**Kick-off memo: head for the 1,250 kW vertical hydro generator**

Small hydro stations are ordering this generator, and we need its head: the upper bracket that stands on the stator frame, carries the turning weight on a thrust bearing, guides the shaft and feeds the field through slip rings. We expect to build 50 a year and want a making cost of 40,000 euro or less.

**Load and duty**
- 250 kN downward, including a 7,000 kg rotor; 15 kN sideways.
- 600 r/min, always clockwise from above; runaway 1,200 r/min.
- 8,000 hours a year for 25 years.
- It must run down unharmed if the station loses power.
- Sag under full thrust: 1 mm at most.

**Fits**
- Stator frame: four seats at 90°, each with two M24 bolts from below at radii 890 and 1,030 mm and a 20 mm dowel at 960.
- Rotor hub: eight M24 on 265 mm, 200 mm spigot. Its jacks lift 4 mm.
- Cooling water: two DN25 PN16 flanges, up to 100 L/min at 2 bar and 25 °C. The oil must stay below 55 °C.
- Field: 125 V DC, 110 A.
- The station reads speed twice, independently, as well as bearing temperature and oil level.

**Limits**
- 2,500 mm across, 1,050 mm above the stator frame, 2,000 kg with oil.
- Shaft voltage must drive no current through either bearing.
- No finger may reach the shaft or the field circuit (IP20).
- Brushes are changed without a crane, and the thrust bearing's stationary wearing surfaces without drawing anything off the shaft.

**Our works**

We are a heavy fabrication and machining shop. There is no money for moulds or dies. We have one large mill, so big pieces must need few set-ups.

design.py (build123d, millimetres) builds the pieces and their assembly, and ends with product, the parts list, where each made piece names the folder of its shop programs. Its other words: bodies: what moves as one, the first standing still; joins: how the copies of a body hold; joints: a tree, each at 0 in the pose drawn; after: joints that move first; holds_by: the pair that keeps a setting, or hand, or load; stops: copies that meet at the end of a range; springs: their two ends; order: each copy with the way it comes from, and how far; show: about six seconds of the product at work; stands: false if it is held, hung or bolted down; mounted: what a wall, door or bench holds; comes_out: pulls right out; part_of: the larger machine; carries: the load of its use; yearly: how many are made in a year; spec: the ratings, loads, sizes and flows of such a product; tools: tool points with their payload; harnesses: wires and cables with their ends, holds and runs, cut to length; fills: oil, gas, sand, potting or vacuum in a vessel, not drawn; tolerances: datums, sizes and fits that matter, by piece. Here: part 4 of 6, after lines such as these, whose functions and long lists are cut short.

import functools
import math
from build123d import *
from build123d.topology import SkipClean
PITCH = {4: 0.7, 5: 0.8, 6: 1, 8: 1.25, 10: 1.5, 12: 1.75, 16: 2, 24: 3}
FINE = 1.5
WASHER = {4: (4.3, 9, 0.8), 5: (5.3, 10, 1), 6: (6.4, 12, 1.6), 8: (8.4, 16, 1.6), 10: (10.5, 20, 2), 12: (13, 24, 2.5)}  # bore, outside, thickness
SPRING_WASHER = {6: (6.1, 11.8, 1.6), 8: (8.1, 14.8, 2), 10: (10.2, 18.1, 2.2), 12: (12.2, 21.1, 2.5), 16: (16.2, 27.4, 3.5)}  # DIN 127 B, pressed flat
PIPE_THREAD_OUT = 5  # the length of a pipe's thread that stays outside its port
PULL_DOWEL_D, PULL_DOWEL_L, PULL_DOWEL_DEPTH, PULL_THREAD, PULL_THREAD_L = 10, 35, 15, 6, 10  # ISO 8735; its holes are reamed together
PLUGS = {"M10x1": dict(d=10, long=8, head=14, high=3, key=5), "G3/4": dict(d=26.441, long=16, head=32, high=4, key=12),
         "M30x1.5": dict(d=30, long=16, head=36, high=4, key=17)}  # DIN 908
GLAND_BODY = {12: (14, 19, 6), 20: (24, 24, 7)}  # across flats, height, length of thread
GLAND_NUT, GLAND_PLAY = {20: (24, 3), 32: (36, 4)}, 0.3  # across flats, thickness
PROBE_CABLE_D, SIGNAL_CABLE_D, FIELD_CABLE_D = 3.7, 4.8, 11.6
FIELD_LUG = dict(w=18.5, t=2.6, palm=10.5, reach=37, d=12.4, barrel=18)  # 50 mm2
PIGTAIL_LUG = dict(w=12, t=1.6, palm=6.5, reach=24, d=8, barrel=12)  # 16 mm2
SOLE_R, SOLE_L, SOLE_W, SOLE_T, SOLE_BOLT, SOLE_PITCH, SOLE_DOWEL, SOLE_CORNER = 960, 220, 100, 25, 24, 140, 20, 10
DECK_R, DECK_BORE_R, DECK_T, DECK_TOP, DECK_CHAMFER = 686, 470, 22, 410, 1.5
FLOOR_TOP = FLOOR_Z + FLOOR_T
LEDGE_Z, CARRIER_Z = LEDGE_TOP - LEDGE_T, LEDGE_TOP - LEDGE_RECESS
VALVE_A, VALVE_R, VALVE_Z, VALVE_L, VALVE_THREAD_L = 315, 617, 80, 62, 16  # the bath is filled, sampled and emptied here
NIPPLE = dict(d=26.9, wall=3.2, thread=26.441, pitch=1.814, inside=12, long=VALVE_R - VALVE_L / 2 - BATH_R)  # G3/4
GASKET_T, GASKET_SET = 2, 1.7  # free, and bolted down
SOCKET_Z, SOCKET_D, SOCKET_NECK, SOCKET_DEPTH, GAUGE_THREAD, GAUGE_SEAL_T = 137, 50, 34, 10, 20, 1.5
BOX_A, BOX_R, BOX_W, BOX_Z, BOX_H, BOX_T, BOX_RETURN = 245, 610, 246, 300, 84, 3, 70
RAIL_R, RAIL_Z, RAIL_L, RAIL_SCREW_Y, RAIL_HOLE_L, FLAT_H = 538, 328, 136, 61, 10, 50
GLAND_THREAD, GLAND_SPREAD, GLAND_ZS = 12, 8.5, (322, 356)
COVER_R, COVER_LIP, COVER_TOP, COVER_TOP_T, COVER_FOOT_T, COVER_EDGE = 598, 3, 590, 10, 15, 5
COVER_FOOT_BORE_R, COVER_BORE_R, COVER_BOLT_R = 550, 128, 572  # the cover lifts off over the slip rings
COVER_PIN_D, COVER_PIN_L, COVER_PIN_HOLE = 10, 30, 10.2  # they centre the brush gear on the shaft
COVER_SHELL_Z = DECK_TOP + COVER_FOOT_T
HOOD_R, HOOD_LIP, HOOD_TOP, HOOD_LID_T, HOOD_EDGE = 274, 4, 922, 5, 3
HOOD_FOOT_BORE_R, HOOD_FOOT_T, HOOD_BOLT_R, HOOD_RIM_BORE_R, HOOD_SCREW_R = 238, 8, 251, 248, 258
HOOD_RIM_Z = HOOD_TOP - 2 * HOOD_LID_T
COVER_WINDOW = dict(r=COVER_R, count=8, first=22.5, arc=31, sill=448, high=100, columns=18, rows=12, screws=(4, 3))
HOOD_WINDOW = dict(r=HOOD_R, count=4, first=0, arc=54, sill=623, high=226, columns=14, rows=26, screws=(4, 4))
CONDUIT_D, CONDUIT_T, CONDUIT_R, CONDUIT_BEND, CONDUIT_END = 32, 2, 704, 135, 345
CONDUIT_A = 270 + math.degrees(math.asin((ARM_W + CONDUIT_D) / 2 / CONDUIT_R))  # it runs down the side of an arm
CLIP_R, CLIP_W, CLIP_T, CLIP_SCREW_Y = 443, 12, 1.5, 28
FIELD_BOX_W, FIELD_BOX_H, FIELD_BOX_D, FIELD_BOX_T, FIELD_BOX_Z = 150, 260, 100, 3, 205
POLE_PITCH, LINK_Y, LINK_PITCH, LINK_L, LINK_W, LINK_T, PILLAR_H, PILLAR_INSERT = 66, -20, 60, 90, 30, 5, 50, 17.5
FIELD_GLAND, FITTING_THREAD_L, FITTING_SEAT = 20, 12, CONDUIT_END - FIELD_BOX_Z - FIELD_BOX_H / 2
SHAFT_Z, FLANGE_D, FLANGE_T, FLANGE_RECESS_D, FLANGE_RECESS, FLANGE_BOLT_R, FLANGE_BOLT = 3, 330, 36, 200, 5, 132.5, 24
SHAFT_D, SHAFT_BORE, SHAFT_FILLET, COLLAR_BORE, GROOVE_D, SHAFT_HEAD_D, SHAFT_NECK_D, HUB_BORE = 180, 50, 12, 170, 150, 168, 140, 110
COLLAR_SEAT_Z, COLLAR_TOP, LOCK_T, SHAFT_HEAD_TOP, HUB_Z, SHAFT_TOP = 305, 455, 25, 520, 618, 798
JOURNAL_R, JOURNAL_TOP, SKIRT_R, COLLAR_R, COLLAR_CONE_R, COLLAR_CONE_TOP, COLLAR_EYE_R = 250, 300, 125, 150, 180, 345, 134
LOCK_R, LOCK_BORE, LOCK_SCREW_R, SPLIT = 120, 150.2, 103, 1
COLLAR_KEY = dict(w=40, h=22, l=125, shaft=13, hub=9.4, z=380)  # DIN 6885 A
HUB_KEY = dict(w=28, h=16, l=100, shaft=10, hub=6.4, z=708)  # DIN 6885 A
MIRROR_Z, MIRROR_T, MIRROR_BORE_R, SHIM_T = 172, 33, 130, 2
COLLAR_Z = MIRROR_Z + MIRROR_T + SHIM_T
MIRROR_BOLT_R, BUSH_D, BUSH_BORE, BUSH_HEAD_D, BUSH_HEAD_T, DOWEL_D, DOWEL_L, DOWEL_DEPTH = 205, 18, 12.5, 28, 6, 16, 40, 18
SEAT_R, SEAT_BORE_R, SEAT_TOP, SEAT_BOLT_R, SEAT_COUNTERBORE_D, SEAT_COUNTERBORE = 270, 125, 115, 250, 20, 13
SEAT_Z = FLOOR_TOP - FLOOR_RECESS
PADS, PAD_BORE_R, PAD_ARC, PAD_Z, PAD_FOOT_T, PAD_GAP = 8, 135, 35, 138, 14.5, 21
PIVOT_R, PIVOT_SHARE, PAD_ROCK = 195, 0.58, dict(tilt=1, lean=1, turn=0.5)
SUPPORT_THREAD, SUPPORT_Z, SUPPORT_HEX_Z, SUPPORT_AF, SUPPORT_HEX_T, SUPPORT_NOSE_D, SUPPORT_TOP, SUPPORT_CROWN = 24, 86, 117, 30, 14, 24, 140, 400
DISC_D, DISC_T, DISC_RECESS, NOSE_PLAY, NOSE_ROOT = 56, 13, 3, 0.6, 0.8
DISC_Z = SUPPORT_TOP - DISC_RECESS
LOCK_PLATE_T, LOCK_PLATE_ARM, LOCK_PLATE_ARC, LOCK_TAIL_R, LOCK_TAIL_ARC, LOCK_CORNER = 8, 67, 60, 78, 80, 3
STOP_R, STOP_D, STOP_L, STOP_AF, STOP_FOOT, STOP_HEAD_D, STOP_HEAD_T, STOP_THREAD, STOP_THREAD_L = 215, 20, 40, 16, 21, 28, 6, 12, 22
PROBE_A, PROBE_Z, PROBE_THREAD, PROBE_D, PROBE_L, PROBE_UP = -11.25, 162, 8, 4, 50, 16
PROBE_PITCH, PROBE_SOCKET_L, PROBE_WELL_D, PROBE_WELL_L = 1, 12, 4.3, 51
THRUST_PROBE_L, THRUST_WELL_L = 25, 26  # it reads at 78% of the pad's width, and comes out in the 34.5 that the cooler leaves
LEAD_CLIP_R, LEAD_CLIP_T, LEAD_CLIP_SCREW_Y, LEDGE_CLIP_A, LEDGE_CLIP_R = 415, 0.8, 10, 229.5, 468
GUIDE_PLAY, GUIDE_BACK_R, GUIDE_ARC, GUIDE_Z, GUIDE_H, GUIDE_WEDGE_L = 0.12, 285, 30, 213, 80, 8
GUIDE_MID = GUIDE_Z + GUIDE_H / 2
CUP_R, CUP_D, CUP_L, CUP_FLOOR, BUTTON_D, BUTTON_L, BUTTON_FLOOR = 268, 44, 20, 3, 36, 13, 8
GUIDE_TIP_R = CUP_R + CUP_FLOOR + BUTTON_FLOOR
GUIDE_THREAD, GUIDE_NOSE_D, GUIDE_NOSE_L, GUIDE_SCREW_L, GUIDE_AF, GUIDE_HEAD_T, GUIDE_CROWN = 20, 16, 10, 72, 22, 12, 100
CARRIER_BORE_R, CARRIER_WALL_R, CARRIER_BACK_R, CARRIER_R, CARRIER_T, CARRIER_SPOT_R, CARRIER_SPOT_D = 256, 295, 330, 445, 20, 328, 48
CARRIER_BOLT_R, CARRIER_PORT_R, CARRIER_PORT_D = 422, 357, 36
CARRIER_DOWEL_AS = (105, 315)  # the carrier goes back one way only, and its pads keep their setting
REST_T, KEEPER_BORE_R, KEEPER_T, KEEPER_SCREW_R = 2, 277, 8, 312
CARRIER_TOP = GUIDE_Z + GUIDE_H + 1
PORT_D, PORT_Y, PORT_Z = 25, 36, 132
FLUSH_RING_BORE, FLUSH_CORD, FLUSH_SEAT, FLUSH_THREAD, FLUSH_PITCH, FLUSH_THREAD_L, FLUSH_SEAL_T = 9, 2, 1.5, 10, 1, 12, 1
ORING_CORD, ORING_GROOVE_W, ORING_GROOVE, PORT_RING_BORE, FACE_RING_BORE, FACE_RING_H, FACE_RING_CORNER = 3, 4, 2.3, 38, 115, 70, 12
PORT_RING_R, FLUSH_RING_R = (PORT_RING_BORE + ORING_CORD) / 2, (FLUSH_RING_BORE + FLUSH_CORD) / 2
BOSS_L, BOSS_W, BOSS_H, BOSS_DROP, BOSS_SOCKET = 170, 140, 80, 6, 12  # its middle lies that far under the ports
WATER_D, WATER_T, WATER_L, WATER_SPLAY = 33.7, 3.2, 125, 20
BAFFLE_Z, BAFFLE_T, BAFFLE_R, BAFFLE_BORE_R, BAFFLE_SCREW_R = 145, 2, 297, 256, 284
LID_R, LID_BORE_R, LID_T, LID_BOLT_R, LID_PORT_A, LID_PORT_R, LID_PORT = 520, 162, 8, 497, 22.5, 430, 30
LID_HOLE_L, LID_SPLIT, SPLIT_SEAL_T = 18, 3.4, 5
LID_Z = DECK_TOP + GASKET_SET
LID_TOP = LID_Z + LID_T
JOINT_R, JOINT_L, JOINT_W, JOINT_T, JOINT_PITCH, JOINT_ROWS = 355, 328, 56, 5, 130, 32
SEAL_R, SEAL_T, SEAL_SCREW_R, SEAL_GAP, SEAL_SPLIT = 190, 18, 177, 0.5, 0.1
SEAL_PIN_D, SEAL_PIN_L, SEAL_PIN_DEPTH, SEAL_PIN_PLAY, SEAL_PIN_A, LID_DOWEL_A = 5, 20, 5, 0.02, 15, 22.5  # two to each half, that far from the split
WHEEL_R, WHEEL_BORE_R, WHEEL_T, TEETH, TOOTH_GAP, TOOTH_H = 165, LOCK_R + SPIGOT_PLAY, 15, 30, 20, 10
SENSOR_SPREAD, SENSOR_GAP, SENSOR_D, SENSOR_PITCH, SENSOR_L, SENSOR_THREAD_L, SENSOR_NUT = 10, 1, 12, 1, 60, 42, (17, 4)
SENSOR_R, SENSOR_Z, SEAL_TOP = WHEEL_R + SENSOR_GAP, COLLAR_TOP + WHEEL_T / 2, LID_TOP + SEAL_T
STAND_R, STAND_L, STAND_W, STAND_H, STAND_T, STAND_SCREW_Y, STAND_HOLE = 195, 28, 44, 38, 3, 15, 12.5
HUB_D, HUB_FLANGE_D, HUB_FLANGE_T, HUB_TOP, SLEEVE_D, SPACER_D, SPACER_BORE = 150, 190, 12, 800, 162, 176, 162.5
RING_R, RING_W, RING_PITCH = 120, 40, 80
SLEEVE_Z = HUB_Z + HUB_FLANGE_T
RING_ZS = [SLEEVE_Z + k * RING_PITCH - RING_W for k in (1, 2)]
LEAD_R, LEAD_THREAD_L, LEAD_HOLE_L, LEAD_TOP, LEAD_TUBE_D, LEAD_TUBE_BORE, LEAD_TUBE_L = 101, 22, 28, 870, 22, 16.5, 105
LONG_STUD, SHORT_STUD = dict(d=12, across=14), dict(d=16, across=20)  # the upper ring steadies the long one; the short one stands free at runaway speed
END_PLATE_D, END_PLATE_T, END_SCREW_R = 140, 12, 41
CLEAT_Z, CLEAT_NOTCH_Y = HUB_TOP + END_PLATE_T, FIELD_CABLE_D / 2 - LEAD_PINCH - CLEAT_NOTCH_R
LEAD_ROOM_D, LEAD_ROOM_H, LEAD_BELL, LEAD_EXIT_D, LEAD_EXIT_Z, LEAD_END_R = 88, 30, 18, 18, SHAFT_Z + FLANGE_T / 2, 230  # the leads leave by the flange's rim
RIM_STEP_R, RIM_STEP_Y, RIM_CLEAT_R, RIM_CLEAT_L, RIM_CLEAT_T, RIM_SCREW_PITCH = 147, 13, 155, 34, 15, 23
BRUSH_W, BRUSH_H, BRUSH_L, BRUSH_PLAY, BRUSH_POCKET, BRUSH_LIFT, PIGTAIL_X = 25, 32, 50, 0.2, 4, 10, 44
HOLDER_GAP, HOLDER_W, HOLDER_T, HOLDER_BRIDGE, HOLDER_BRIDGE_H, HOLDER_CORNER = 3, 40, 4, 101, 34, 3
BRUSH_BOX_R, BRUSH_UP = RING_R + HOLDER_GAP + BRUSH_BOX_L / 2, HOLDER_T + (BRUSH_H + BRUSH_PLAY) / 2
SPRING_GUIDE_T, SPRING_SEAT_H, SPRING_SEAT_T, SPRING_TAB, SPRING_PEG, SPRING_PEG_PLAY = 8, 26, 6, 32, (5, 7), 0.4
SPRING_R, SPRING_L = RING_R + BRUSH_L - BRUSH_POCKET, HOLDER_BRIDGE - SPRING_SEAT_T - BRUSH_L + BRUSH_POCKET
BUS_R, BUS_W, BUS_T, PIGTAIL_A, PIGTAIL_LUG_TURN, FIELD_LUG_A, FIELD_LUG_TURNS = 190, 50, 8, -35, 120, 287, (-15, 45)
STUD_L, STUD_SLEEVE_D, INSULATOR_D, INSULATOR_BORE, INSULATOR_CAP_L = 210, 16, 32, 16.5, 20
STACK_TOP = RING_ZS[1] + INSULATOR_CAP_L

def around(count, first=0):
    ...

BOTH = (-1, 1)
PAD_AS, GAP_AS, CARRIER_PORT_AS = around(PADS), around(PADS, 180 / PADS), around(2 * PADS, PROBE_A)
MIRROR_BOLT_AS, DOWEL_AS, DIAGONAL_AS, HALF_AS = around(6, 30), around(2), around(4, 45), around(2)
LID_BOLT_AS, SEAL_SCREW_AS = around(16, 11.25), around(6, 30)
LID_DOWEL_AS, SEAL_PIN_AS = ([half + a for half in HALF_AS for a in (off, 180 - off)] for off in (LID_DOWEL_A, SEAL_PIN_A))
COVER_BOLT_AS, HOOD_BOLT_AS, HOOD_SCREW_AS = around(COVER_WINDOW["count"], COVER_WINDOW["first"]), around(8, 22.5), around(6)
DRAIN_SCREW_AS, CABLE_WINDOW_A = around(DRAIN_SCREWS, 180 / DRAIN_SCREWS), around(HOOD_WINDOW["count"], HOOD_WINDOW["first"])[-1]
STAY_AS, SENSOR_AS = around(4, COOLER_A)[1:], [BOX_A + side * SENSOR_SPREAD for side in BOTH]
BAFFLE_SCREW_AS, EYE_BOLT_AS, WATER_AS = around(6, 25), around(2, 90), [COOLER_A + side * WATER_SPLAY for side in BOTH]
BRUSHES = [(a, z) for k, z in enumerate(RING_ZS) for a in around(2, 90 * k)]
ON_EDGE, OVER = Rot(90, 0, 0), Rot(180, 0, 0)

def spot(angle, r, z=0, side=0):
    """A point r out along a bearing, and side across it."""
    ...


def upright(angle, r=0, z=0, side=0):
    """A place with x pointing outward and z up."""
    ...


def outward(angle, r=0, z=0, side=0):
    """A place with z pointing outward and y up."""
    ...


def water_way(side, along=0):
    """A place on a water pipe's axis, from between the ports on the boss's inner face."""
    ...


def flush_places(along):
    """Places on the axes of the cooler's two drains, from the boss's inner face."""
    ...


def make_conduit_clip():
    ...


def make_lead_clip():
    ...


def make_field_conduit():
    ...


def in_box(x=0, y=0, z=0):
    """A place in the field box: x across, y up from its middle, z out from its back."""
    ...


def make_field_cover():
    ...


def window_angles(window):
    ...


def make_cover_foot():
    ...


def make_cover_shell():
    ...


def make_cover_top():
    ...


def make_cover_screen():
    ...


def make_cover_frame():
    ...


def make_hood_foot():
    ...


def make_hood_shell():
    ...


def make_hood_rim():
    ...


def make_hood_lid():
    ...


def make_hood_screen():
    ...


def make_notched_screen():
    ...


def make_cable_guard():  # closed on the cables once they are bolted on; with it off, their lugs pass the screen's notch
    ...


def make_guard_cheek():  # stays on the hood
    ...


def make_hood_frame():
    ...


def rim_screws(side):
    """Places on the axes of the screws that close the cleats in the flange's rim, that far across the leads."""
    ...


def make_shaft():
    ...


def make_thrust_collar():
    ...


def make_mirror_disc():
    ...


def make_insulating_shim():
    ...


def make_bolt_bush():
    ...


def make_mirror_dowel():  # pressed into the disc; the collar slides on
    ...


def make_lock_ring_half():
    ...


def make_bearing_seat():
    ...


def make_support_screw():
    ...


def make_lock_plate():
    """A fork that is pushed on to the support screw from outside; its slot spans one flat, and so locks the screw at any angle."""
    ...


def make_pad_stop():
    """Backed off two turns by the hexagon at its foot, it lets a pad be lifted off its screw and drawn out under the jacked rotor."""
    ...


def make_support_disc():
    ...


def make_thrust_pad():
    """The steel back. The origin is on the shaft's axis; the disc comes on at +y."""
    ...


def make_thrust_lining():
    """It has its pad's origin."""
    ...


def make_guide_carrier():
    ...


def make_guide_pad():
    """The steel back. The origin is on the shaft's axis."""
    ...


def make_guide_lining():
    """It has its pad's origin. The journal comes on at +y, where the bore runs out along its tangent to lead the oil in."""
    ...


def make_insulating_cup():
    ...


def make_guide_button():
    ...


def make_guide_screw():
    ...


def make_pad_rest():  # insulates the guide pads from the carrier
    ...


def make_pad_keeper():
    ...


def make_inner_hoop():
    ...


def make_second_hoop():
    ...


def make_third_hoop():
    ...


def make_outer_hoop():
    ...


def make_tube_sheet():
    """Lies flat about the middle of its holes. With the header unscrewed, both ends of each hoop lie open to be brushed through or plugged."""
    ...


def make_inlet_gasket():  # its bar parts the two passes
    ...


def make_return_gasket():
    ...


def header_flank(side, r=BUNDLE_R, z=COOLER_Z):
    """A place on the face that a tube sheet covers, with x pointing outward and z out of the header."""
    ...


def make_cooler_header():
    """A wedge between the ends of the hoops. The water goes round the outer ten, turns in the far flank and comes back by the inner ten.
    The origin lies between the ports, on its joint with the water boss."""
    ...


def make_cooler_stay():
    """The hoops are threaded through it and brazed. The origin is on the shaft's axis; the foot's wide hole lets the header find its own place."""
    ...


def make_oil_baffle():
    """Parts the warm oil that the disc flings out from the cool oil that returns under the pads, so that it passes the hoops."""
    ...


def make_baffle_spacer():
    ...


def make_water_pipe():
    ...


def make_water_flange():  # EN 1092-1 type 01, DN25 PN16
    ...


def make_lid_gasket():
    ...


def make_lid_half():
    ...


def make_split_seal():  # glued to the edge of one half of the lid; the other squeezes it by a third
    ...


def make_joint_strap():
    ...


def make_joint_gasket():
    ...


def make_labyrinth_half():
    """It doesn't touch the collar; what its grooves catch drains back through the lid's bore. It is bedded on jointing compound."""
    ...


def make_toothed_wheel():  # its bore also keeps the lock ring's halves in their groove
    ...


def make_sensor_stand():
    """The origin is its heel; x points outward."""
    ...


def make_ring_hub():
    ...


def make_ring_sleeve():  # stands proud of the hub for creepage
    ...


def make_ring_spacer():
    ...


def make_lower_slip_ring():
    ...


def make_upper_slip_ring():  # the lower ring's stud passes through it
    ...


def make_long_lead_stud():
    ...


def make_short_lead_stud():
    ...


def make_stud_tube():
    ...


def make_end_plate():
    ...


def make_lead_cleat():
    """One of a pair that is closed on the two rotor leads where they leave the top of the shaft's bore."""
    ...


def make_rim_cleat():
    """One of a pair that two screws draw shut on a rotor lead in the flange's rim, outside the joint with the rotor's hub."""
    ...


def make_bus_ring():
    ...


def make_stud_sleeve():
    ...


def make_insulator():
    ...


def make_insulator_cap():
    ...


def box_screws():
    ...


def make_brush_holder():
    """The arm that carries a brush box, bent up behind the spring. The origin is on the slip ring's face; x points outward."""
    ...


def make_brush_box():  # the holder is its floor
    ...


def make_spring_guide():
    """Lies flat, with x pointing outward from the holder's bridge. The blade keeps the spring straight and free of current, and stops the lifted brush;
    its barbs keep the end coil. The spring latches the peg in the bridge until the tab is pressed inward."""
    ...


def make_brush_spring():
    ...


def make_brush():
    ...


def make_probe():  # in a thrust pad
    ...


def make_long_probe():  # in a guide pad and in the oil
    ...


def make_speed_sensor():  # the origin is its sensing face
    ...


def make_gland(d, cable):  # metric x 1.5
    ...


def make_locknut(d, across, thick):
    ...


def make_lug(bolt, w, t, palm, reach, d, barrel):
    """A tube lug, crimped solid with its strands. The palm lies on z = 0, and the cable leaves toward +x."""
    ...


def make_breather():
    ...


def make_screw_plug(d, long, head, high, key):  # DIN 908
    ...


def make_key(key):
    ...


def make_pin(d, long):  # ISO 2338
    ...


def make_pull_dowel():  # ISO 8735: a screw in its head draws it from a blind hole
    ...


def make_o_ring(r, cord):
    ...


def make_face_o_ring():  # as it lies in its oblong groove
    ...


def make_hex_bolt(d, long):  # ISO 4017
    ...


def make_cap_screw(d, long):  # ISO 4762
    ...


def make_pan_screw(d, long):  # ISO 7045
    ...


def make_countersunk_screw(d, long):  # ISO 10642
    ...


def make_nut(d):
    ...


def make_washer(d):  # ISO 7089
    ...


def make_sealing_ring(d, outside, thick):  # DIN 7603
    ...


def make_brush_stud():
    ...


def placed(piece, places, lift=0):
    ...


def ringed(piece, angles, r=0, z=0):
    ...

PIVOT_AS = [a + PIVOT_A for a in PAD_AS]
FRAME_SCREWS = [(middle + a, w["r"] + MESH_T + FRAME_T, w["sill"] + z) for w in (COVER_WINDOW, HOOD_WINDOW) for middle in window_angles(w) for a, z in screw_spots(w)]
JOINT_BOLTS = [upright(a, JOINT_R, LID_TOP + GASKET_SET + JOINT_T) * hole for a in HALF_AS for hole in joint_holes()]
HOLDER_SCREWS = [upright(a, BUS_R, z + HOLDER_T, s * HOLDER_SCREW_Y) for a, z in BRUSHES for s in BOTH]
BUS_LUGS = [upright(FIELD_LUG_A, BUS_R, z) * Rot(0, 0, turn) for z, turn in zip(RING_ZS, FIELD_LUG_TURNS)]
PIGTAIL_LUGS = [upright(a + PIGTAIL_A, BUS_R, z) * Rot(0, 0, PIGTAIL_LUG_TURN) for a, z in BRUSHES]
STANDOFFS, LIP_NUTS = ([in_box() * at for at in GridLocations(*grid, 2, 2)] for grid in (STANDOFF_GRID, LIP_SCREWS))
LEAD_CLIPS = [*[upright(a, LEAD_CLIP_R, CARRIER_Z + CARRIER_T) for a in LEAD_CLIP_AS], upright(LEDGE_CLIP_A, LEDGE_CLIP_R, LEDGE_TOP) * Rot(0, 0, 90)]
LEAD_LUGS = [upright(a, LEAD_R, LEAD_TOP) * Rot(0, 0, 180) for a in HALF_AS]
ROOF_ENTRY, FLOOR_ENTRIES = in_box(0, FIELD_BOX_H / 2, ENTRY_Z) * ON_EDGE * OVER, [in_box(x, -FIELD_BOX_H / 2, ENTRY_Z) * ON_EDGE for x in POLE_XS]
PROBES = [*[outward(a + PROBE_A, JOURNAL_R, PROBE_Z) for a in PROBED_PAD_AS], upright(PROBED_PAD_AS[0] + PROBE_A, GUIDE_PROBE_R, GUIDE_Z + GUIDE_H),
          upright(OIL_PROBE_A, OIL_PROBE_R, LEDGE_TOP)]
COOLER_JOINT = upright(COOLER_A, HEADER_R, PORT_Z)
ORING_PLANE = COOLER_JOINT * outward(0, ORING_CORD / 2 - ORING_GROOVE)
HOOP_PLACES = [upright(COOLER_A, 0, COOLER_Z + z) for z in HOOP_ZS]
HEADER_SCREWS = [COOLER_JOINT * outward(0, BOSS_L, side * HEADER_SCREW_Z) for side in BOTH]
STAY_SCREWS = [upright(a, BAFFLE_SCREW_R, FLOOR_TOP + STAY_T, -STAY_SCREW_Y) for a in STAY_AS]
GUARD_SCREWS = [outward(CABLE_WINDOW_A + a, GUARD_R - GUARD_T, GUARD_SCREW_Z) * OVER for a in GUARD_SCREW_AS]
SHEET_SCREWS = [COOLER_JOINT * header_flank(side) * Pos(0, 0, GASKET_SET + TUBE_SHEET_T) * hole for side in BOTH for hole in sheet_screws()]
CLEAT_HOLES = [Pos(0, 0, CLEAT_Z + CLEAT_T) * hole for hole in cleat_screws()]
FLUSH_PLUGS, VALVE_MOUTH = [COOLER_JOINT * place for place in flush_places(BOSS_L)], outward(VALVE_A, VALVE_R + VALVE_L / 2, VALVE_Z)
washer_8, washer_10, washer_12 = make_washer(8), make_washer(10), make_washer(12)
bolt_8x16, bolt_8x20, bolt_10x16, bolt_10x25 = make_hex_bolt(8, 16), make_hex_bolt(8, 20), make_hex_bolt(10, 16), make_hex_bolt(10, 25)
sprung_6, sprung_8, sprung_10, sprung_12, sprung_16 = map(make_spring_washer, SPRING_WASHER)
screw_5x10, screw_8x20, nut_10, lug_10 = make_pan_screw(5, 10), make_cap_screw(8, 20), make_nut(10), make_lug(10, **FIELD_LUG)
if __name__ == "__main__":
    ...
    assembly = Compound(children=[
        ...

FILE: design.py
        ROOF_ENTRY * OVER * Pos(0, 0, FIELD_BOX_T) * make_locknut(CONDUIT_D, *GLAND_NUT[CONDUIT_D]),  # Conduit locknut-1
        *placed(make_gland(FIELD_GLAND, FIELD_CABLE_D), FLOOR_ENTRIES),  # Field gland
        *placed(make_locknut(FIELD_GLAND, *GLAND_NUT[FIELD_GLAND]), [entry * OVER for entry in FLOOR_ENTRIES], FIELD_BOX_T),  # Gland locknut
        in_box(z=FIELD_BOX_D + BOX_T) * make_field_cover(),  # Field cover-1
        *placed(make_pan_screw(5, 12), LIP_NUTS, FIELD_BOX_D + BOX_T),  # Field cover screw

        Pos(0, 0, SEAT_Z) * make_bearing_seat(),  # Bearing seat-1
        *ringed(make_cap_screw(12, 40), GAP_AS, SEAT_BOLT_R, SEAT_TOP - SEAT_COUNTERBORE),  # Seat screw
        *ringed(make_support_screw(), PIVOT_AS, PIVOT_R, SUPPORT_TOP),  # Support screw
        *ringed(make_lock_plate(), PIVOT_AS, PIVOT_R, SEAT_TOP),  # Lock plate
        *ringed(washer_8, PIVOT_AS, PIVOT_R + LOCK_PLATE_ARM, SEAT_TOP + LOCK_PLATE_T),  # Lock plate washer
        *ringed(sprung_8, PIVOT_AS, PIVOT_R + LOCK_PLATE_ARM, SEAT_TOP + LOCK_PLATE_T + WASHER[8][2]),  # Support lock washer
        *ringed(screw_8x20, PIVOT_AS, PIVOT_R + LOCK_PLATE_ARM, SEAT_TOP + LOCK_PLATE_T + WASHER[8][2] + SPRING_WASHER[8][2]),  # Lock plate screw
        *placed(make_support_disc(), [upright(a, PIVOT_R, DISC_Z + DISC_T) * OVER for a in PIVOT_AS]),  # Support disc
        *ringed(make_thrust_pad(), PAD_AS, 0, PAD_Z),  # Thrust pad
        *ringed(make_thrust_lining(), PAD_AS, 0, PAD_Z),  # Thrust lining
        *ringed(make_pad_stop(), GAP_AS, STOP_R, SEAT_TOP),  # Pad stop
        *placed(make_probe(), PROBES[:2]),  # Probe
        *placed(make_long_probe(), PROBES[2:]),  # Long probe
        *ringed(make_baffle_spacer(), BAFFLE_SCREW_AS, BAFFLE_SCREW_R, FLOOR_TOP),  # Baffle spacer
        Pos(0, 0, BAFFLE_Z) * make_oil_baffle(),  # Oil baffle-1
        *ringed(sprung_8, BAFFLE_SCREW_AS, BAFFLE_SCREW_R, BAFFLE_Z + BAFFLE_T),  # Baffle lock washer
        *ringed(make_cap_screw(8, 80), BAFFLE_SCREW_AS, BAFFLE_SCREW_R, BAFFLE_Z + BAFFLE_T + SPRING_WASHER[8][2]),  # Baffle screw

        *placed(make_inner_hoop(), HOOP_PLACES),  # Inner hoop
        *placed(make_second_hoop(), HOOP_PLACES),  # Second hoop
        *placed(make_third_hoop(), HOOP_PLACES),  # Third hoop
        *placed(make_outer_hoop(), HOOP_PLACES),  # Outer hoop
        *placed(make_tube_sheet(), [COOLER_JOINT * header_flank(s) for s in BOTH], GASKET_SET),  # Tube sheet
        COOLER_JOINT * header_flank(-1) * make_inlet_gasket(),  # Inlet gasket-1
        COOLER_JOINT * header_flank(1) * make_return_gasket(),  # Return gasket-1
        *placed(sprung_6, SHEET_SCREWS),  # Sheet lock washer
        *placed(make_cap_screw(6, 30), SHEET_SCREWS, SPRING_WASHER[6][2]),  # Sheet screw
        COOLER_JOINT * make_cooler_header(),  # Cooler header-1
        *ringed(make_cooler_stay(), STAY_AS, 0, FLOOR_TOP),  # Cooler stay
        *placed(washer_8, STAY_SCREWS),  # Stay washer
        *placed(sprung_8, STAY_SCREWS, WASHER[8][2]),  # Stay lock washer
        *placed(screw_8x20, STAY_SCREWS, WASHER[8][2] + SPRING_WASHER[8][2]),  # Stay screw
        *placed(make_o_ring(PORT_RING_R, ORING_CORD), [ORING_PLANE * Pos(s * PORT_Y, 0) for s in BOTH]),  # Port O-ring
        ORING_PLANE * Pos(0, -BOSS_DROP) * make_face_o_ring(),  # Face O-ring-1
        *placed(make_o_ring(FLUSH_RING_R, FLUSH_CORD), [COOLER_JOINT * place for place in flush_places(FLUSH_CORD / 2 - FLUSH_SEAT)]),  # Drain O-ring
        *placed(make_sealing_ring(FLUSH_THREAD, PLUGS["M10x1"]["head"], FLUSH_SEAL_T), FLUSH_PLUGS),  # Drain sealing ring
        *placed(make_screw_plug(**PLUGS["M10x1"]), FLUSH_PLUGS, FLUSH_SEAL_T),  # Water drain plug
        *placed(sprung_12, HEADER_SCREWS),  # Header lock washer
        *placed(make_cap_screw(12, 200), HEADER_SCREWS, SPRING_WASHER[12][2]),  # Header screw
        *placed(make_water_pipe(), [COOLER_JOINT * water_way(s) for s in BOTH]),  # Water pipe
        *placed(make_water_flange(), [COOLER_JOINT * water_way(s, WATER_L + WATER_T) for s in BOTH]),  # Water flange

        Pos(0, 0, SHAFT_Z) * make_shaft(),  # Shaft-1
        outward(0, COLLAR_BORE / 2 - COLLAR_KEY["shaft"], COLLAR_KEY["z"]) * make_key(COLLAR_KEY),  # Collar key-1
        Pos(0, 0, COLLAR_Z) * make_thrust_collar(),  # Thrust collar-1
        Pos(0, 0, MIRROR_Z) * make_mirror_disc(),  # Mirror disc-1
        Pos(0, 0, MIRROR_Z + MIRROR_T) * make_insulating_shim(),  # Insulating shim-1
        *ringed(make_mirror_dowel(), DOWEL_AS, MIRROR_BOLT_R, MIRROR_Z + MIRROR_T - DOWEL_DEPTH),  # Mirror dowel
        *ringed(make_bolt_bush(), MIRROR_BOLT_AS, MIRROR_BOLT_R, JOURNAL_TOP),  # Bolt bush
        *ringed(washer_12, MIRROR_BOLT_AS, MIRROR_BOLT_R, JOURNAL_TOP + BUSH_HEAD_T),  # Mirror washer
        *ringed(sprung_12, MIRROR_BOLT_AS, MIRROR_BOLT_R, JOURNAL_TOP + BUSH_HEAD_T + WASHER[12][2]),  # Mirror lock washer
        *ringed(make_cap_screw(12, 120), MIRROR_BOLT_AS, MIRROR_BOLT_R, JOURNAL_TOP + BUSH_HEAD_T + WASHER[12][2] + SPRING_WASHER[12][2]),  # Mirror screw
        *ringed(make_lock_ring_half(), HALF_AS, 0, COLLAR_TOP),  # Lock ring half
        *ringed(sprung_10, DIAGONAL_AS, LOCK_SCREW_R, COLLAR_TOP + LOCK_T),  # Collar lock washer
        *ringed(make_cap_screw(10, 40), DIAGONAL_AS, LOCK_SCREW_R, COLLAR_TOP + LOCK_T + SPRING_WASHER[10][2]),  # Lock ring screw

        Pos(0, 0, CARRIER_Z) * make_guide_carrier(),  # Guide carrier-1

        *ringed(sprung_16, GAP_AS, CARRIER_BOLT_R, CARRIER_Z + CARRIER_T),  # Carrier lock washer
        *ringed(make_hex_bolt(16, 45), GAP_AS, CARRIER_BOLT_R, CARRIER_Z + CARRIER_T + SPRING_WASHER[16][2]),  # Carrier bolt
        *ringed(make_pull_dowel(), CARRIER_DOWEL_AS, CARRIER_BOLT_R, CARRIER_Z - PULL_DOWEL_DEPTH),  # Carrier dowel
        Pos(0, 0, GUIDE_Z - REST_T) * make_pad_rest(),  # Pad rest-1
        *ringed(make_guide_pad(), PAD_AS, 0, GUIDE_Z),  # Guide pad
        *ringed(make_guide_lining(), PAD_AS, 0, GUIDE_Z),  # Guide lining
        *placed(make_insulating_cup(), [outward(a, CUP_R, GUIDE_MID) for a in PAD_AS]),  # Insulating cup
        *placed(make_guide_button(), [outward(a, CUP_R + CUP_FLOOR, GUIDE_MID) for a in PAD_AS]),  # Guide button
        *placed(make_guide_screw(), [outward(a, GUIDE_TIP_R, GUIDE_MID) * OVER for a in PAD_AS]),  # Guide screw
        *placed(make_nut(GUIDE_THREAD), [outward(a, CARRIER_SPOT_R, GUIDE_MID) for a in PAD_AS]),  # Guide locknut
        Pos(0, 0, CARRIER_TOP) * make_pad_keeper(),  # Pad keeper-1
        *ringed(washer_8, GAP_AS, KEEPER_SCREW_R, CARRIER_TOP + KEEPER_T),  # Keeper washer
        *ringed(sprung_8, GAP_AS, KEEPER_SCREW_R, CARRIER_TOP + KEEPER_T + WASHER[8][2]),  # Keeper lock washer
        *ringed(make_hex_bolt(8, 25), GAP_AS, KEEPER_SCREW_R, CARRIER_TOP + KEEPER_T + WASHER[8][2] + SPRING_WASHER[8][2]),  # Keeper bolt
        *placed(make_lead_clip(), LEAD_CLIPS),  # Lead clip
        *placed(screw_5x10, [clip * Pos(0, LEAD_CLIP_SCREW_Y) for clip in LEAD_CLIPS], LEAD_CLIP_T),  # Lead clip screw

        Pos(0, 0, DECK_TOP) * make_lid_gasket(),  # Lid gasket-1
        *ringed(make_lid_half(), HALF_AS, 0, LID_Z),  # Lid half
        *placed(make_split_seal(), [Pos(x, LID_SPLIT / 2, LID_Z) * ON_EDGE for x in (LID_BORE_R, -LID_R)]),  # Split seal
        *ringed(sprung_10, LID_BOLT_AS, LID_BOLT_R, LID_TOP),  # Lid lock washer
        *ringed(bolt_10x25, LID_BOLT_AS, LID_BOLT_R, LID_TOP + SPRING_WASHER[10][2]),  # Lid bolt
        *ringed(make_pull_dowel(), LID_DOWEL_AS, LID_BOLT_R, DECK_TOP - PULL_DOWEL_DEPTH),  # Lid dowel
        *ringed(make_joint_gasket(), HALF_AS, JOINT_R, LID_TOP),  # Joint gasket
        *ringed(make_joint_strap(), HALF_AS, JOINT_R, LID_TOP + GASKET_SET),  # Joint strap
        *placed(sprung_6, JOINT_BOLTS),  # Joint lock washer
        *placed(make_hex_bolt(6, 16), JOINT_BOLTS, SPRING_WASHER[6][2]),  # Joint bolt
        *ringed(make_labyrinth_half(), HALF_AS, 0, LID_TOP),  # Labyrinth half
        *ringed(make_cap_screw(6, 25), SEAL_SCREW_AS, SEAL_SCREW_R, SEAL_TOP),  # Seal screw
        *ringed(make_pin(SEAL_PIN_D, SEAL_PIN_L), SEAL_PIN_AS, SEAL_SCREW_R, LID_TOP - SEAL_PIN_DEPTH),  # Labyrinth pin
        *ringed(make_sealing_ring(LID_PORT, 36, GASKET_T), around(2, LID_PORT_A), LID_PORT_R, LID_TOP),  # Port sealing ring
        upright(LID_PORT_A, LID_PORT_R, LID_TOP + GASKET_T) * make_screw_plug(**PLUGS["M30x1.5"]),  # Filler plug-1
        upright(LID_PORT_A + 180, LID_PORT_R, LID_TOP + GASKET_T) * make_breather(),  # Breather-1

        Pos(0, 0, COLLAR_TOP) * make_toothed_wheel(),  # Toothed wheel-1
        *ringed(sprung_12, EYE_BOLT_AS, COLLAR_EYE_R, COLLAR_TOP + WHEEL_T),  # Wheel lock washer
        *ringed(make_cap_screw(12, 35), EYE_BOLT_AS, COLLAR_EYE_R, COLLAR_TOP + WHEEL_T + SPRING_WASHER[12][2]),  # Wheel screw
        *ringed(make_sensor_stand(), SENSOR_AS, STAND_R, SEAL_TOP),  # Sensor stand
        *placed(make_cap_screw(5, 12), [upright(a, SEAL_SCREW_R, SEAL_TOP + STAND_T, s * STAND_SCREW_Y) for a in SENSOR_AS for s in BOTH]),  # Stand screw
        *placed(make_speed_sensor(), [outward(a, SENSOR_R, SENSOR_Z) * OVER for a in SENSOR_AS]),  # Speed sensor
        *placed(make_locknut(SENSOR_D, *SENSOR_NUT), [outward(a, r, SENSOR_Z) for a in SENSOR_AS for r in (STAND_R, STAND_R - STAND_T - SENSOR_NUT[1])]),  # Sensor nut

        Pos(0, 0, DECK_TOP) * make_cover_foot(),  # Cover foot-1
        Pos(0, 0, COVER_SHELL_Z) * make_cover_shell(),  # Cover shell-1
        Pos(0, 0, COVER_TOP - COVER_TOP_T) * make_cover_top(),  # Cover top-1
        *ringed(make_pin(COVER_PIN_D, COVER_PIN_L), HALF_AS, COVER_BOLT_R, COVER_SHELL_Z - COVER_PIN_L),  # Cover pin
        *ringed(sprung_12, COVER_BOLT_AS, COVER_BOLT_R, COVER_SHELL_Z),  # Cover lock washer
        *ringed(make_hex_bolt(12, 35), COVER_BOLT_AS, COVER_BOLT_R, COVER_SHELL_Z + SPRING_WASHER[12][2]),  # Cover bolt
        *ringed(make_cover_screen(), window_angles(COVER_WINDOW), 0, COVER_WINDOW["sill"]),  # Cover screen
        *ringed(make_cover_frame(), window_angles(COVER_WINDOW), 0, COVER_WINDOW["sill"]),  # Cover frame
        Pos(0, 0, COVER_TOP) * make_hood_foot(),  # Hood foot-1
        Pos(0, 0, COVER_TOP) * make_hood_shell(),  # Hood shell-1
        Pos(0, 0, HOOD_RIM_Z) * make_hood_rim(),  # Hood rim-1
        *ringed(sprung_8, HOOD_BOLT_AS, HOOD_BOLT_R, COVER_TOP + HOOD_FOOT_T),  # Hood lock washer
        *ringed(bolt_8x20, HOOD_BOLT_AS, HOOD_BOLT_R, COVER_TOP + HOOD_FOOT_T + SPRING_WASHER[8][2]),  # Hood bolt
        Pos(0, 0, HOOD_TOP - HOOD_LID_T) * make_hood_lid(),  # Hood lid-1
        *ringed(make_countersunk_screw(5, 10), HOOD_SCREW_AS, HOOD_SCREW_R, HOOD_TOP),  # Hood lid screw
        *ringed(make_hood_screen(), window_angles(HOOD_WINDOW)[:-1], 0, HOOD_WINDOW["sill"]),  # Hood screen
        upright(CABLE_WINDOW_A, 0, HOOD_WINDOW["sill"]) * make_notched_screen(),  # Notched screen-1
        upright(CABLE_WINDOW_A, 0, HOOD_WINDOW["sill"]) * make_cable_guard(),  # Cable guard-1
        upright(CABLE_WINDOW_A, 0, HOOD_WINDOW["sill"]) * make_guard_cheek(),  # Guard cheek-1
        *placed(make_washer(4), GUARD_SCREWS),  # Guard washer
        *placed(make_cap_screw(4, 8), GUARD_SCREWS, WASHER[4][2]),  # Guard screw
        *ringed(make_hood_frame(), window_angles(HOOD_WINDOW), 0, HOOD_WINDOW["sill"]),  # Hood frame
        *placed(make_countersunk_screw(4, 8), [outward(*screw) for screw in FRAME_SCREWS]),  # Frame screw
        upright(CONDUIT_A, CONDUIT_R) * make_field_conduit(),  # Field conduit-1
        upright(CONDUIT_A, CLIP_R, COVER_TOP) * make_conduit_clip(),  # Conduit clip-1
        *placed(screw_5x10, [upright(CONDUIT_A, CLIP_R, COVER_TOP + CLIP_T, s * CLIP_SCREW_Y) for s in BOTH]),  # Clip screw

        outward(0, HUB_BORE / 2 - HUB_KEY["shaft"], HUB_KEY["z"]) * make_key(HUB_KEY),  # Hub key-1
        Pos(0, 0, HUB_Z) * make_ring_hub(),  # Ring hub-1
        Pos(0, 0, SLEEVE_Z) * make_ring_sleeve(),  # Ring sleeve-1
        *placed(make_ring_spacer(), [Pos(0, 0, z + RING_W - RING_PITCH) for z in RING_ZS]),  # Ring spacer
        upright(0, 0, RING_ZS[0]) * make_lower_slip_ring(),  # Lower slip ring-1
        upright(180, 0, RING_ZS[1]) * make_upper_slip_ring(),  # Upper slip ring-1
        upright(0, LEAD_R, RING_ZS[0] + RING_W) * make_stud_tube(),  # Stud tube-1
        upright(0, LEAD_R, RING_ZS[0] + RING_W) * make_long_lead_stud(),  # Long lead stud-1
        upright(180, LEAD_R, RING_ZS[1] + RING_W) * make_short_lead_stud(),  # Short lead stud-1
        *placed(make_lug(8, **FIELD_LUG), LEAD_LUGS),  # Lead lug
        *placed(washer_8, LEAD_LUGS, FIELD_LUG["t"]),  # Lead washer
        *placed(sprung_8, LEAD_LUGS, FIELD_LUG["t"] + WASHER[8][2]),  # Lead lock washer
        *placed(bolt_8x20, LEAD_LUGS, FIELD_LUG["t"] + WASHER[8][2] + SPRING_WASHER[8][2]),  # Lead bolt
        Pos(0, 0, HUB_TOP) * make_end_plate(),  # End plate-1
        *ringed(sprung_10, DIAGONAL_AS, END_SCREW_R, HUB_TOP + END_PLATE_T),  # Hub lock washer
        *ringed(make_cap_screw(10, 30), DIAGONAL_AS, END_SCREW_R, HUB_TOP + END_PLATE_T + SPRING_WASHER[10][2]),  # End plate screw
        *ringed(make_lead_cleat(), HALF_AS, 0, CLEAT_Z),  # Lead cleat
        *placed(make_rim_cleat(), [outward(a, RIM_CLEAT_R - RIM_CLEAT_T / 2, LEAD_EXIT_Z) * Rot(0, 0, -90 * s) for a in HALF_AS for s in BOTH]),  # Rim cleat
        *placed(make_washer(5), CLEAT_HOLES + rim_screws(RIM_STEP_Y)),  # Cleat washer
        *placed(make_cap_screw(5, 20), CLEAT_HOLES, WASHER[5][2]),  # Cleat screw
        *placed(make_cap_screw(5, 40), rim_screws(RIM_STEP_Y), WASHER[5][2]),  # Rim screw

        *ringed(make_brush_stud(), DIAGONAL_AS, BUS_R, COVER_TOP - COVER_TOP_T + STUD_L),  # Brush stud
        *ringed(make_stud_sleeve(), DIAGONAL_AS, BUS_R, COVER_TOP),  # Stud sleeve
        *placed(make_insulator(), [upright(a, BUS_R, z - RING_PITCH) for z in RING_ZS for a in DIAGONAL_AS]),  # Insulator
        *placed(make_bus_ring(), [upright(90 * k, 0, z - BUS_T) for k, z in enumerate(RING_ZS)]),  # Bus ring
        *ringed(make_insulator_cap(), DIAGONAL_AS, BUS_R, RING_ZS[1]),  # Insulator cap
        *ringed(washer_10, DIAGONAL_AS, BUS_R, STACK_TOP),  # Stud washer
        *ringed(sprung_10, DIAGONAL_AS, BUS_R, STACK_TOP + WASHER[10][2]),  # Stud lock washer
        *ringed(nut_10, DIAGONAL_AS, BUS_R, STACK_TOP + WASHER[10][2] + SPRING_WASHER[10][2]),  # Stud nut
        *placed(make_brush_holder(), [upright(a, RING_R, z) for a, z in BRUSHES]),  # Brush holder
        *placed(make_brush_box(), [upright(a, BRUSH_BOX_R, z + HOLDER_T) for a, z in BRUSHES]),  # Brush box
        *placed(make_cap_screw(4, 10), [upright(a, BRUSH_BOX_R, z) * hole * OVER for a, z in BRUSHES for hole in box_screws()]),  # Box screw
        *placed(make_brush(), [upright(a, RING_R, z + BRUSH_UP) for a, z in BRUSHES]),  # Brush
        *placed(make_brush_spring(), [outward(a, SPRING_R, z + BRUSH_UP) for a, z in BRUSHES]),  # Brush spring
        *placed(make_spring_guide(), [upright(a, RING_R + HOLDER_BRIDGE, z + BRUSH_UP, SPRING_GUIDE_T / 2) * ON_EDGE for a, z in BRUSHES]),  # Spring guide
        *placed(sprung_6, HOLDER_SCREWS),  # Holder lock washer
        *placed(make_cap_screw(6, 12), HOLDER_SCREWS, SPRING_WASHER[6][2]),  # Holder screw
        *placed(make_lug(6, **PIGTAIL_LUG), PIGTAIL_LUGS),  # Pigtail lug
        *placed(sprung_6, PIGTAIL_LUGS, PIGTAIL_LUG["t"]),  # Pigtail lock washer
        *placed(make_hex_bolt(6, 10), PIGTAIL_LUGS, PIGTAIL_LUG["t"] + SPRING_WASHER[6][2]),  # Pigtail bolt
        *placed(lug_10, BUS_LUGS),  # Bus lug
        *placed(washer_10, BUS_LUGS, FIELD_LUG["t"]),  # Lug washer
        *placed(bolt_10x25, BUS_LUGS, FIELD_LUG["t"] + WASHER[10][2]),  # Lug bolt
        *placed(sprung_10, [upright(FIELD_LUG_A, BUS_R, z - BUS_T) * OVER for z in RING_ZS]),  # Lug lock washer
        *placed(nut_10, [upright(FIELD_LUG_A, BUS_R, z - BUS_T - SPRING_WASHER[10][2]) * OVER for z in RING_ZS]),  # Lug nut
    ])


def each(name, count, first=1):
    return [f"{name}-{k}" for k in range(first, first + count)]


def made(material, finish, *names, **more):
    return {name: {"folder": name.lower().replace(" ", "_"), "material": material, "finish": finish, **more} for name in names}


def bought(what, *names, **more):
    return {name: {"bought": what, **more} for name in names}


def lock_washers(d, grams, *names):
    sizes = " x ".join(map(str, SPRING_WASHER[d]))
    return bought(f"spring lock washer M{d}, DIN 127 B, {sizes}", *names, material="zinc steel", finish="zinc steel", grams=grams)


def thread(male, d, pitch, start, end):
    return {"male": male, "d": d, "pitch": pitch, "from": start, "to": end}


def pipe_thread(pipe):
    return thread(True, pipe["thread"], pipe["pitch"], (0, 0, PIPE_THREAD_OUT), (0, 0, -pipe["inside"]))


def ring_and_stud(ring, stud, d):
    return {**made("alloy steel 42CrMo4", "steel", ring, threads=[thread(False, d, PITCH[d], (LEAD_R, 0, RING_W), (LEAD_R, 0, RING_W - LEAD_THREAD_L - 2))]),
            **made("copper ETP", "tin", stud, threads=[thread(True, d, PITCH[d], (0, 0, 0), (0, 0, -LEAD_THREAD_L))])}


def glands(d, cables, grams, *names):
    return bought(f"brass cable gland M{d} x {FINE}, cable {cables} mm, IP68", *names, material="brass", finish="nickel-plated", grams=grams,
                  threads=[thread(True, d, FINE, (0, 0, 0), (0, 0, -GLAND_BODY[d][2]))])


def locknuts(d, pitch, size, grams, name):
    across, thick = size
    return bought(f"brass locknut M{d} x {pitch}, {across} across flats", name, material="brass", finish="nickel-plated", grams=grams,
                  threads=[thread(False, d, pitch, (0, 0, 0), (0, 0, thick))])


def pt100(long, grams, name):
    return bought(f"bearing temperature probe Pt100, {PROBE_D} x {long}, M8x1, oil-proof cable", name, material="stainless steel", finish="stainless", grams=grams,
                  threads=[thread(True, PROBE_THREAD, PROBE_PITCH, (0, 0, 0), (0, 0, -8))])


def screw_plug(size, pitch, metal, name, **more):
    return bought(f"screw plug DIN908 {size}, {metal}, hexagon socket {PLUGS[size]['key']}", name, **more,
                  threads=[thread(True, PLUGS[size]["d"], pitch, (0, 0, 0), (0, 0, -PLUGS[size]["long"]))])


def put(*copies, way=(0, 0, 1), travel=60, **more):
    return {"put": list(copies), "from": way, "travel": travel, **more}


def radially(name, angles, travel, first=1):
    return [put(f"{name}-{k}", way=spot(a, 1), travel=travel) for k, a in enumerate(angles, first)]


def through_windows(name, angles):
    return [{"put": [f"{name}-{k}"], "path": [(0, 0, 60), spot(a, 150)]} for k, a in enumerate(angles, 1)]


GREEN, DARK, GLASS_EPOXY = "#53ec99 paint", "#10281c paint", "#b9b25a plastic"
S235, BELOW, ABOVE = "mild steel S235", (0, 0, -1), (0, 0, 1)
GAUGE = "float oil level gauge M20x1.5, sight tube 51 x 118, two reed contacts 24 V 0.5 A"
HOOP_NAMES = ("Inner hoop", "Second hoop", "Third hoop", "Outer hoop")
VALVE = "ball valve G3/4, female, lockable lever, DN 20, 30 bar"

PIECES = {
    **made(S235, GREEN, "Drum", "Base ring", "Deck", "Arm foot", "Arm web", "Arm flange", "Hole ring", "Wire tube", "Drain pipe", "Gauge elbow",
           "Gauge socket", "Cover post", "Box standoff", "Standpipe", "Splash ring", "Ledge", "Drain cover", "Terminal cover",
           "Lead bridge", "Air grille", "Field box", "Field cover", "Cover foot", "Cover frame", "Hood foot", "Hood rim", "Hood lid", "Hood frame"),
    **made("structural steel S355", GREEN, "Bath floor", "Rib"),  # 150 MPa at the ribs' toes under the full thrust
    **made(S235, GREEN, "Oil nipple", threads=[pipe_thread(NIPPLE)]),
    **made(S235, GREEN, "Sole", threads=[thread(False, SOLE_BOLT, PITCH[SOLE_BOLT], spot(a, SOLE_PITCH / 2), spot(a, SOLE_PITCH / 2, SOLE_T)) for a in HALF_AS]),
    **made(S235, GREEN, "Cover top", threads=[thread(False, 10, PITCH[10], spot(a, BUS_R), spot(a, BUS_R, COVER_TOP_T)) for a in DIAGONAL_AS]),
    **made(S235, GREEN, "Cover shell", "Hood shell", inside=DARK),
    **made("galvanised steel DX51D", "zinc steel", "Cover screen", "Hood screen", "Notched screen"),
    **made(S235, DARK, "Lid half", "Joint strap", "Sensor stand"),
    **made("aluminium 5083", "aluminium", "Labyrinth half"),
    **made("PC V0", "black plastic", "Cable guard", "Guard cheek"),
    **made(S235, "blackened steel", "Lock plate", "Oil baffle", "Baffle spacer", "Toothed wheel"),
    **made("steel C45", "blackened steel", "Ring hub"),
    **made("alloy steel 42CrMo4", "blackened steel", "End plate"),
    **made("foam", "black rubber", "Split seal"),  # closed-cell nitrile, which bears oil
    **made("rubber NBR", "black rubber", "Drain gasket", "Lid gasket", "Joint gasket", "Inlet gasket", "Return gasket"),
    **made("structural steel S355", "steel", "Bearing seat",
           threads=[thread(False, d, pitch, spot(a, r), spot(a, r, SEAT_TOP - SEAT_Z))
                    for d, pitch, r, angles in ((SUPPORT_THREAD, FINE, PIVOT_R, PIVOT_AS), (STOP_THREAD, PITCH[STOP_THREAD], STOP_R, GAP_AS)) for a in angles]),
    **made("alloy steel 42CrMo4", "blackened steel", "Support screw",
           threads=[thread(True, SUPPORT_THREAD, FINE, (0, 0, SUPPORT_HEX_Z - SUPPORT_TOP), (0, 0, SUPPORT_Z - SUPPORT_TOP))]),
    **made("alloy steel 42CrMo4", "blackened steel", "Guide screw", threads=[thread(True, GUIDE_THREAD, FINE, (0, 0, -GUIDE_NOSE_L), (0, 0, -GUIDE_SCREW_L))]),
    **made("steel C45", "blackened steel", "Pad stop", threads=[thread(True, STOP_THREAD, PITCH[STOP_THREAD], (0, 0, 0), (0, 0, -STOP_THREAD_L))]),
    **made("alloy steel 42CrMo4", "steel", "Support disc", "Guide button", "Mirror disc"),
    **made(S235, "steel", "Thrust pad", "Guide pad"),
    **made("zinc", "tin", "Thrust lining", "Guide lining"),
    **made("cast iron", "cast iron", "Guide carrier",
           threads=[thread(False, GUIDE_THREAD, FINE, spot(a, CARRIER_SPOT_R, GUIDE_MID - CARRIER_Z), spot(a, CARRIER_WALL_R, GUIDE_MID - CARRIER_Z)) for a in PAD_AS]),
    **made("steel C45", "steel", "Shaft", "Lock ring half"),
    **made("cast steel", "steel", "Thrust collar"),
    **made("G10 laminate", GLASS_EPOXY, "Insulating shim", "Mirror dowel", "Bolt bush", "Pad rest", "Insulating cup", "Pad keeper", "Ring sleeve", "Ring spacer",
           "Stud tube", "Lead cleat", "Rim cleat", "Stud sleeve", "Insulator", "Insulator cap", "Spring guide"),
    **made("copper", "copper", *HOOP_NAMES),
    **made("brass CW617N", "brass", "Cooler header", "Brush box"),
    **made("brass C260", "brass", "Tube sheet", "Cooler stay"),
    **made("brass C260", "tin", "Bus ring", "Brush holder"),
    **made("spring steel", "steel", "Brush spring"),
    **made("stainless steel 304", GREEN, "Water boss", "Water pipe", "Water flange"),
    **ring_and_stud("Lower slip ring", "Long lead stud", LONG_STUD["d"]),
    **ring_and_stud("Upper slip ring", "Short lead stud", SHORT_STUD["d"]),
    **made("copper ETP", "tin", "Field link"),

    **bought(GAUGE, "Gauge body", material="aluminium", finish="#e6d2d8 paint", grams=310, threads=[thread(True, GAUGE_THREAD, FINE, (0, 0, 0), (0, 0, -14))]),
    **bought(GAUGE, "Gauge glass", material="glass", finish="#8e1f66 clear", grams=125),
    **bought(GAUGE, "Gauge float", material="PP", finish="#f25fd0 plastic", grams=11),
    **bought(f"graphite slip-ring brush {BRUSH_W} x {BRUSH_H} x {BRUSH_L}, IEC 60136, 60 A, with pigtail", "Brush", material="carbon graphite", finish="black", grams=65),
    **pt100(THRUST_PROBE_L, 12, "Probe"),
    **pt100(PROBE_L, 15, "Long probe"),
    **bought("inductive sensor M12, flush, 2 mm, PNP 24 V, plug M12", "Speed sensor", material="brass", finish="nickel-plated", grams=28,
             threads=[thread(True, SENSOR_D, SENSOR_PITCH, (0, 0, -SENSOR_THREAD_L), (0, 0, 0))]),
    **bought(VALVE, "Valve body", material="brass", finish="nickel-plated", grams=260,
             threads=[thread(False, NIPPLE["thread"], NIPPLE["pitch"], spot(a, VALVE_L / 2), spot(a, VALVE_L / 2 - VALVE_THREAD_L)) for a in HALF_AS]),
    **bought(VALVE, "Valve handle", material="steel", finish="red plastic", grams=70),
    **bought(f"busbar insulator {PILLAR_H} high M10", "Link pillar", material="BMC", finish="red plastic", grams=155,
             threads=[thread(False, 10, PITCH[10], (0, 0, z), (0, 0, abs(z - PILLAR_INSERT))) for z in (0, PILLAR_H)]),
    **bought("tube cable lug 50 mm2 M10, tinned copper", "Bus lug", "Link lug", "Earth lug", material="copper", finish="tin", grams=20),
    **bought("tube cable lug 50 mm2 M8, tinned copper", "Lead lug", material="copper", finish="tin", grams=20),
    **bought("tube cable lug 16 mm2 M6, tinned copper", "Pigtail lug", material="copper", finish="tin", grams=6),
    **glands(GLAND_THREAD, "3 to 6.5", 15, "Gland", "Deck gland"),
    **glands(FIELD_GLAND, "7 to 13", 47, "Field gland"),
    **locknuts(SENSOR_D, SENSOR_PITCH, SENSOR_NUT, 4.6, "Sensor nut"),
    **locknuts(FIELD_GLAND, FINE, GLAND_NUT[FIELD_GLAND], 4.7, "Gland locknut"),
    **locknuts(CONDUIT_D, FINE, GLAND_NUT[CONDUIT_D], 11, "Conduit locknut"),
    **bought("straight clamp fitting M32 x 1.5 for 32 conduit", "Conduit fitting", material="PA6", finish="black plastic", grams=32,
             threads=[thread(True, CONDUIT_D, FINE, (0, 0, 0), (0, 0, -FITTING_THREAD_L))]),
    **bought(f"DIN rail 35 x 7.5, {RAIL_L} long", "Terminal rail", material="steel", finish="zinc steel", grams=44),
    **bought("rail terminal 2.5 mm2 24 A", "Terminal", material="PA6-GF30 V0", finish="light grey plastic", grams=7.3),
    **bought("rail end stop 8 wide, screw clamp", "End stop", material="PA6-GF30 V0", finish="dark grey plastic", grams=9),
    **bought("barbed rubber end grommet for 42.4 pipe", "Tube grommet", material="rubber NBR", finish="black rubber", grams=20),
    **bought("flexible PVC conduit 32 x 28", "Field conduit", material="PVC", finish="#0cf0a8 plastic", grams=155, flexible=True),
    **bought("saddle clip for 32 conduit", "Conduit clip", material="steel", finish=GREEN, grams=17),
    **bought("half saddle cable clip for 4 cable", "Lead clip", material="stainless steel", finish="stainless", grams=2),
    **bought("breather filter M30x1.5", "Breather", material="steel", finish=GREEN, grams=320, threads=[thread(True, LID_PORT, FINE, (0, 0, 0), (0, 0, -14))]),
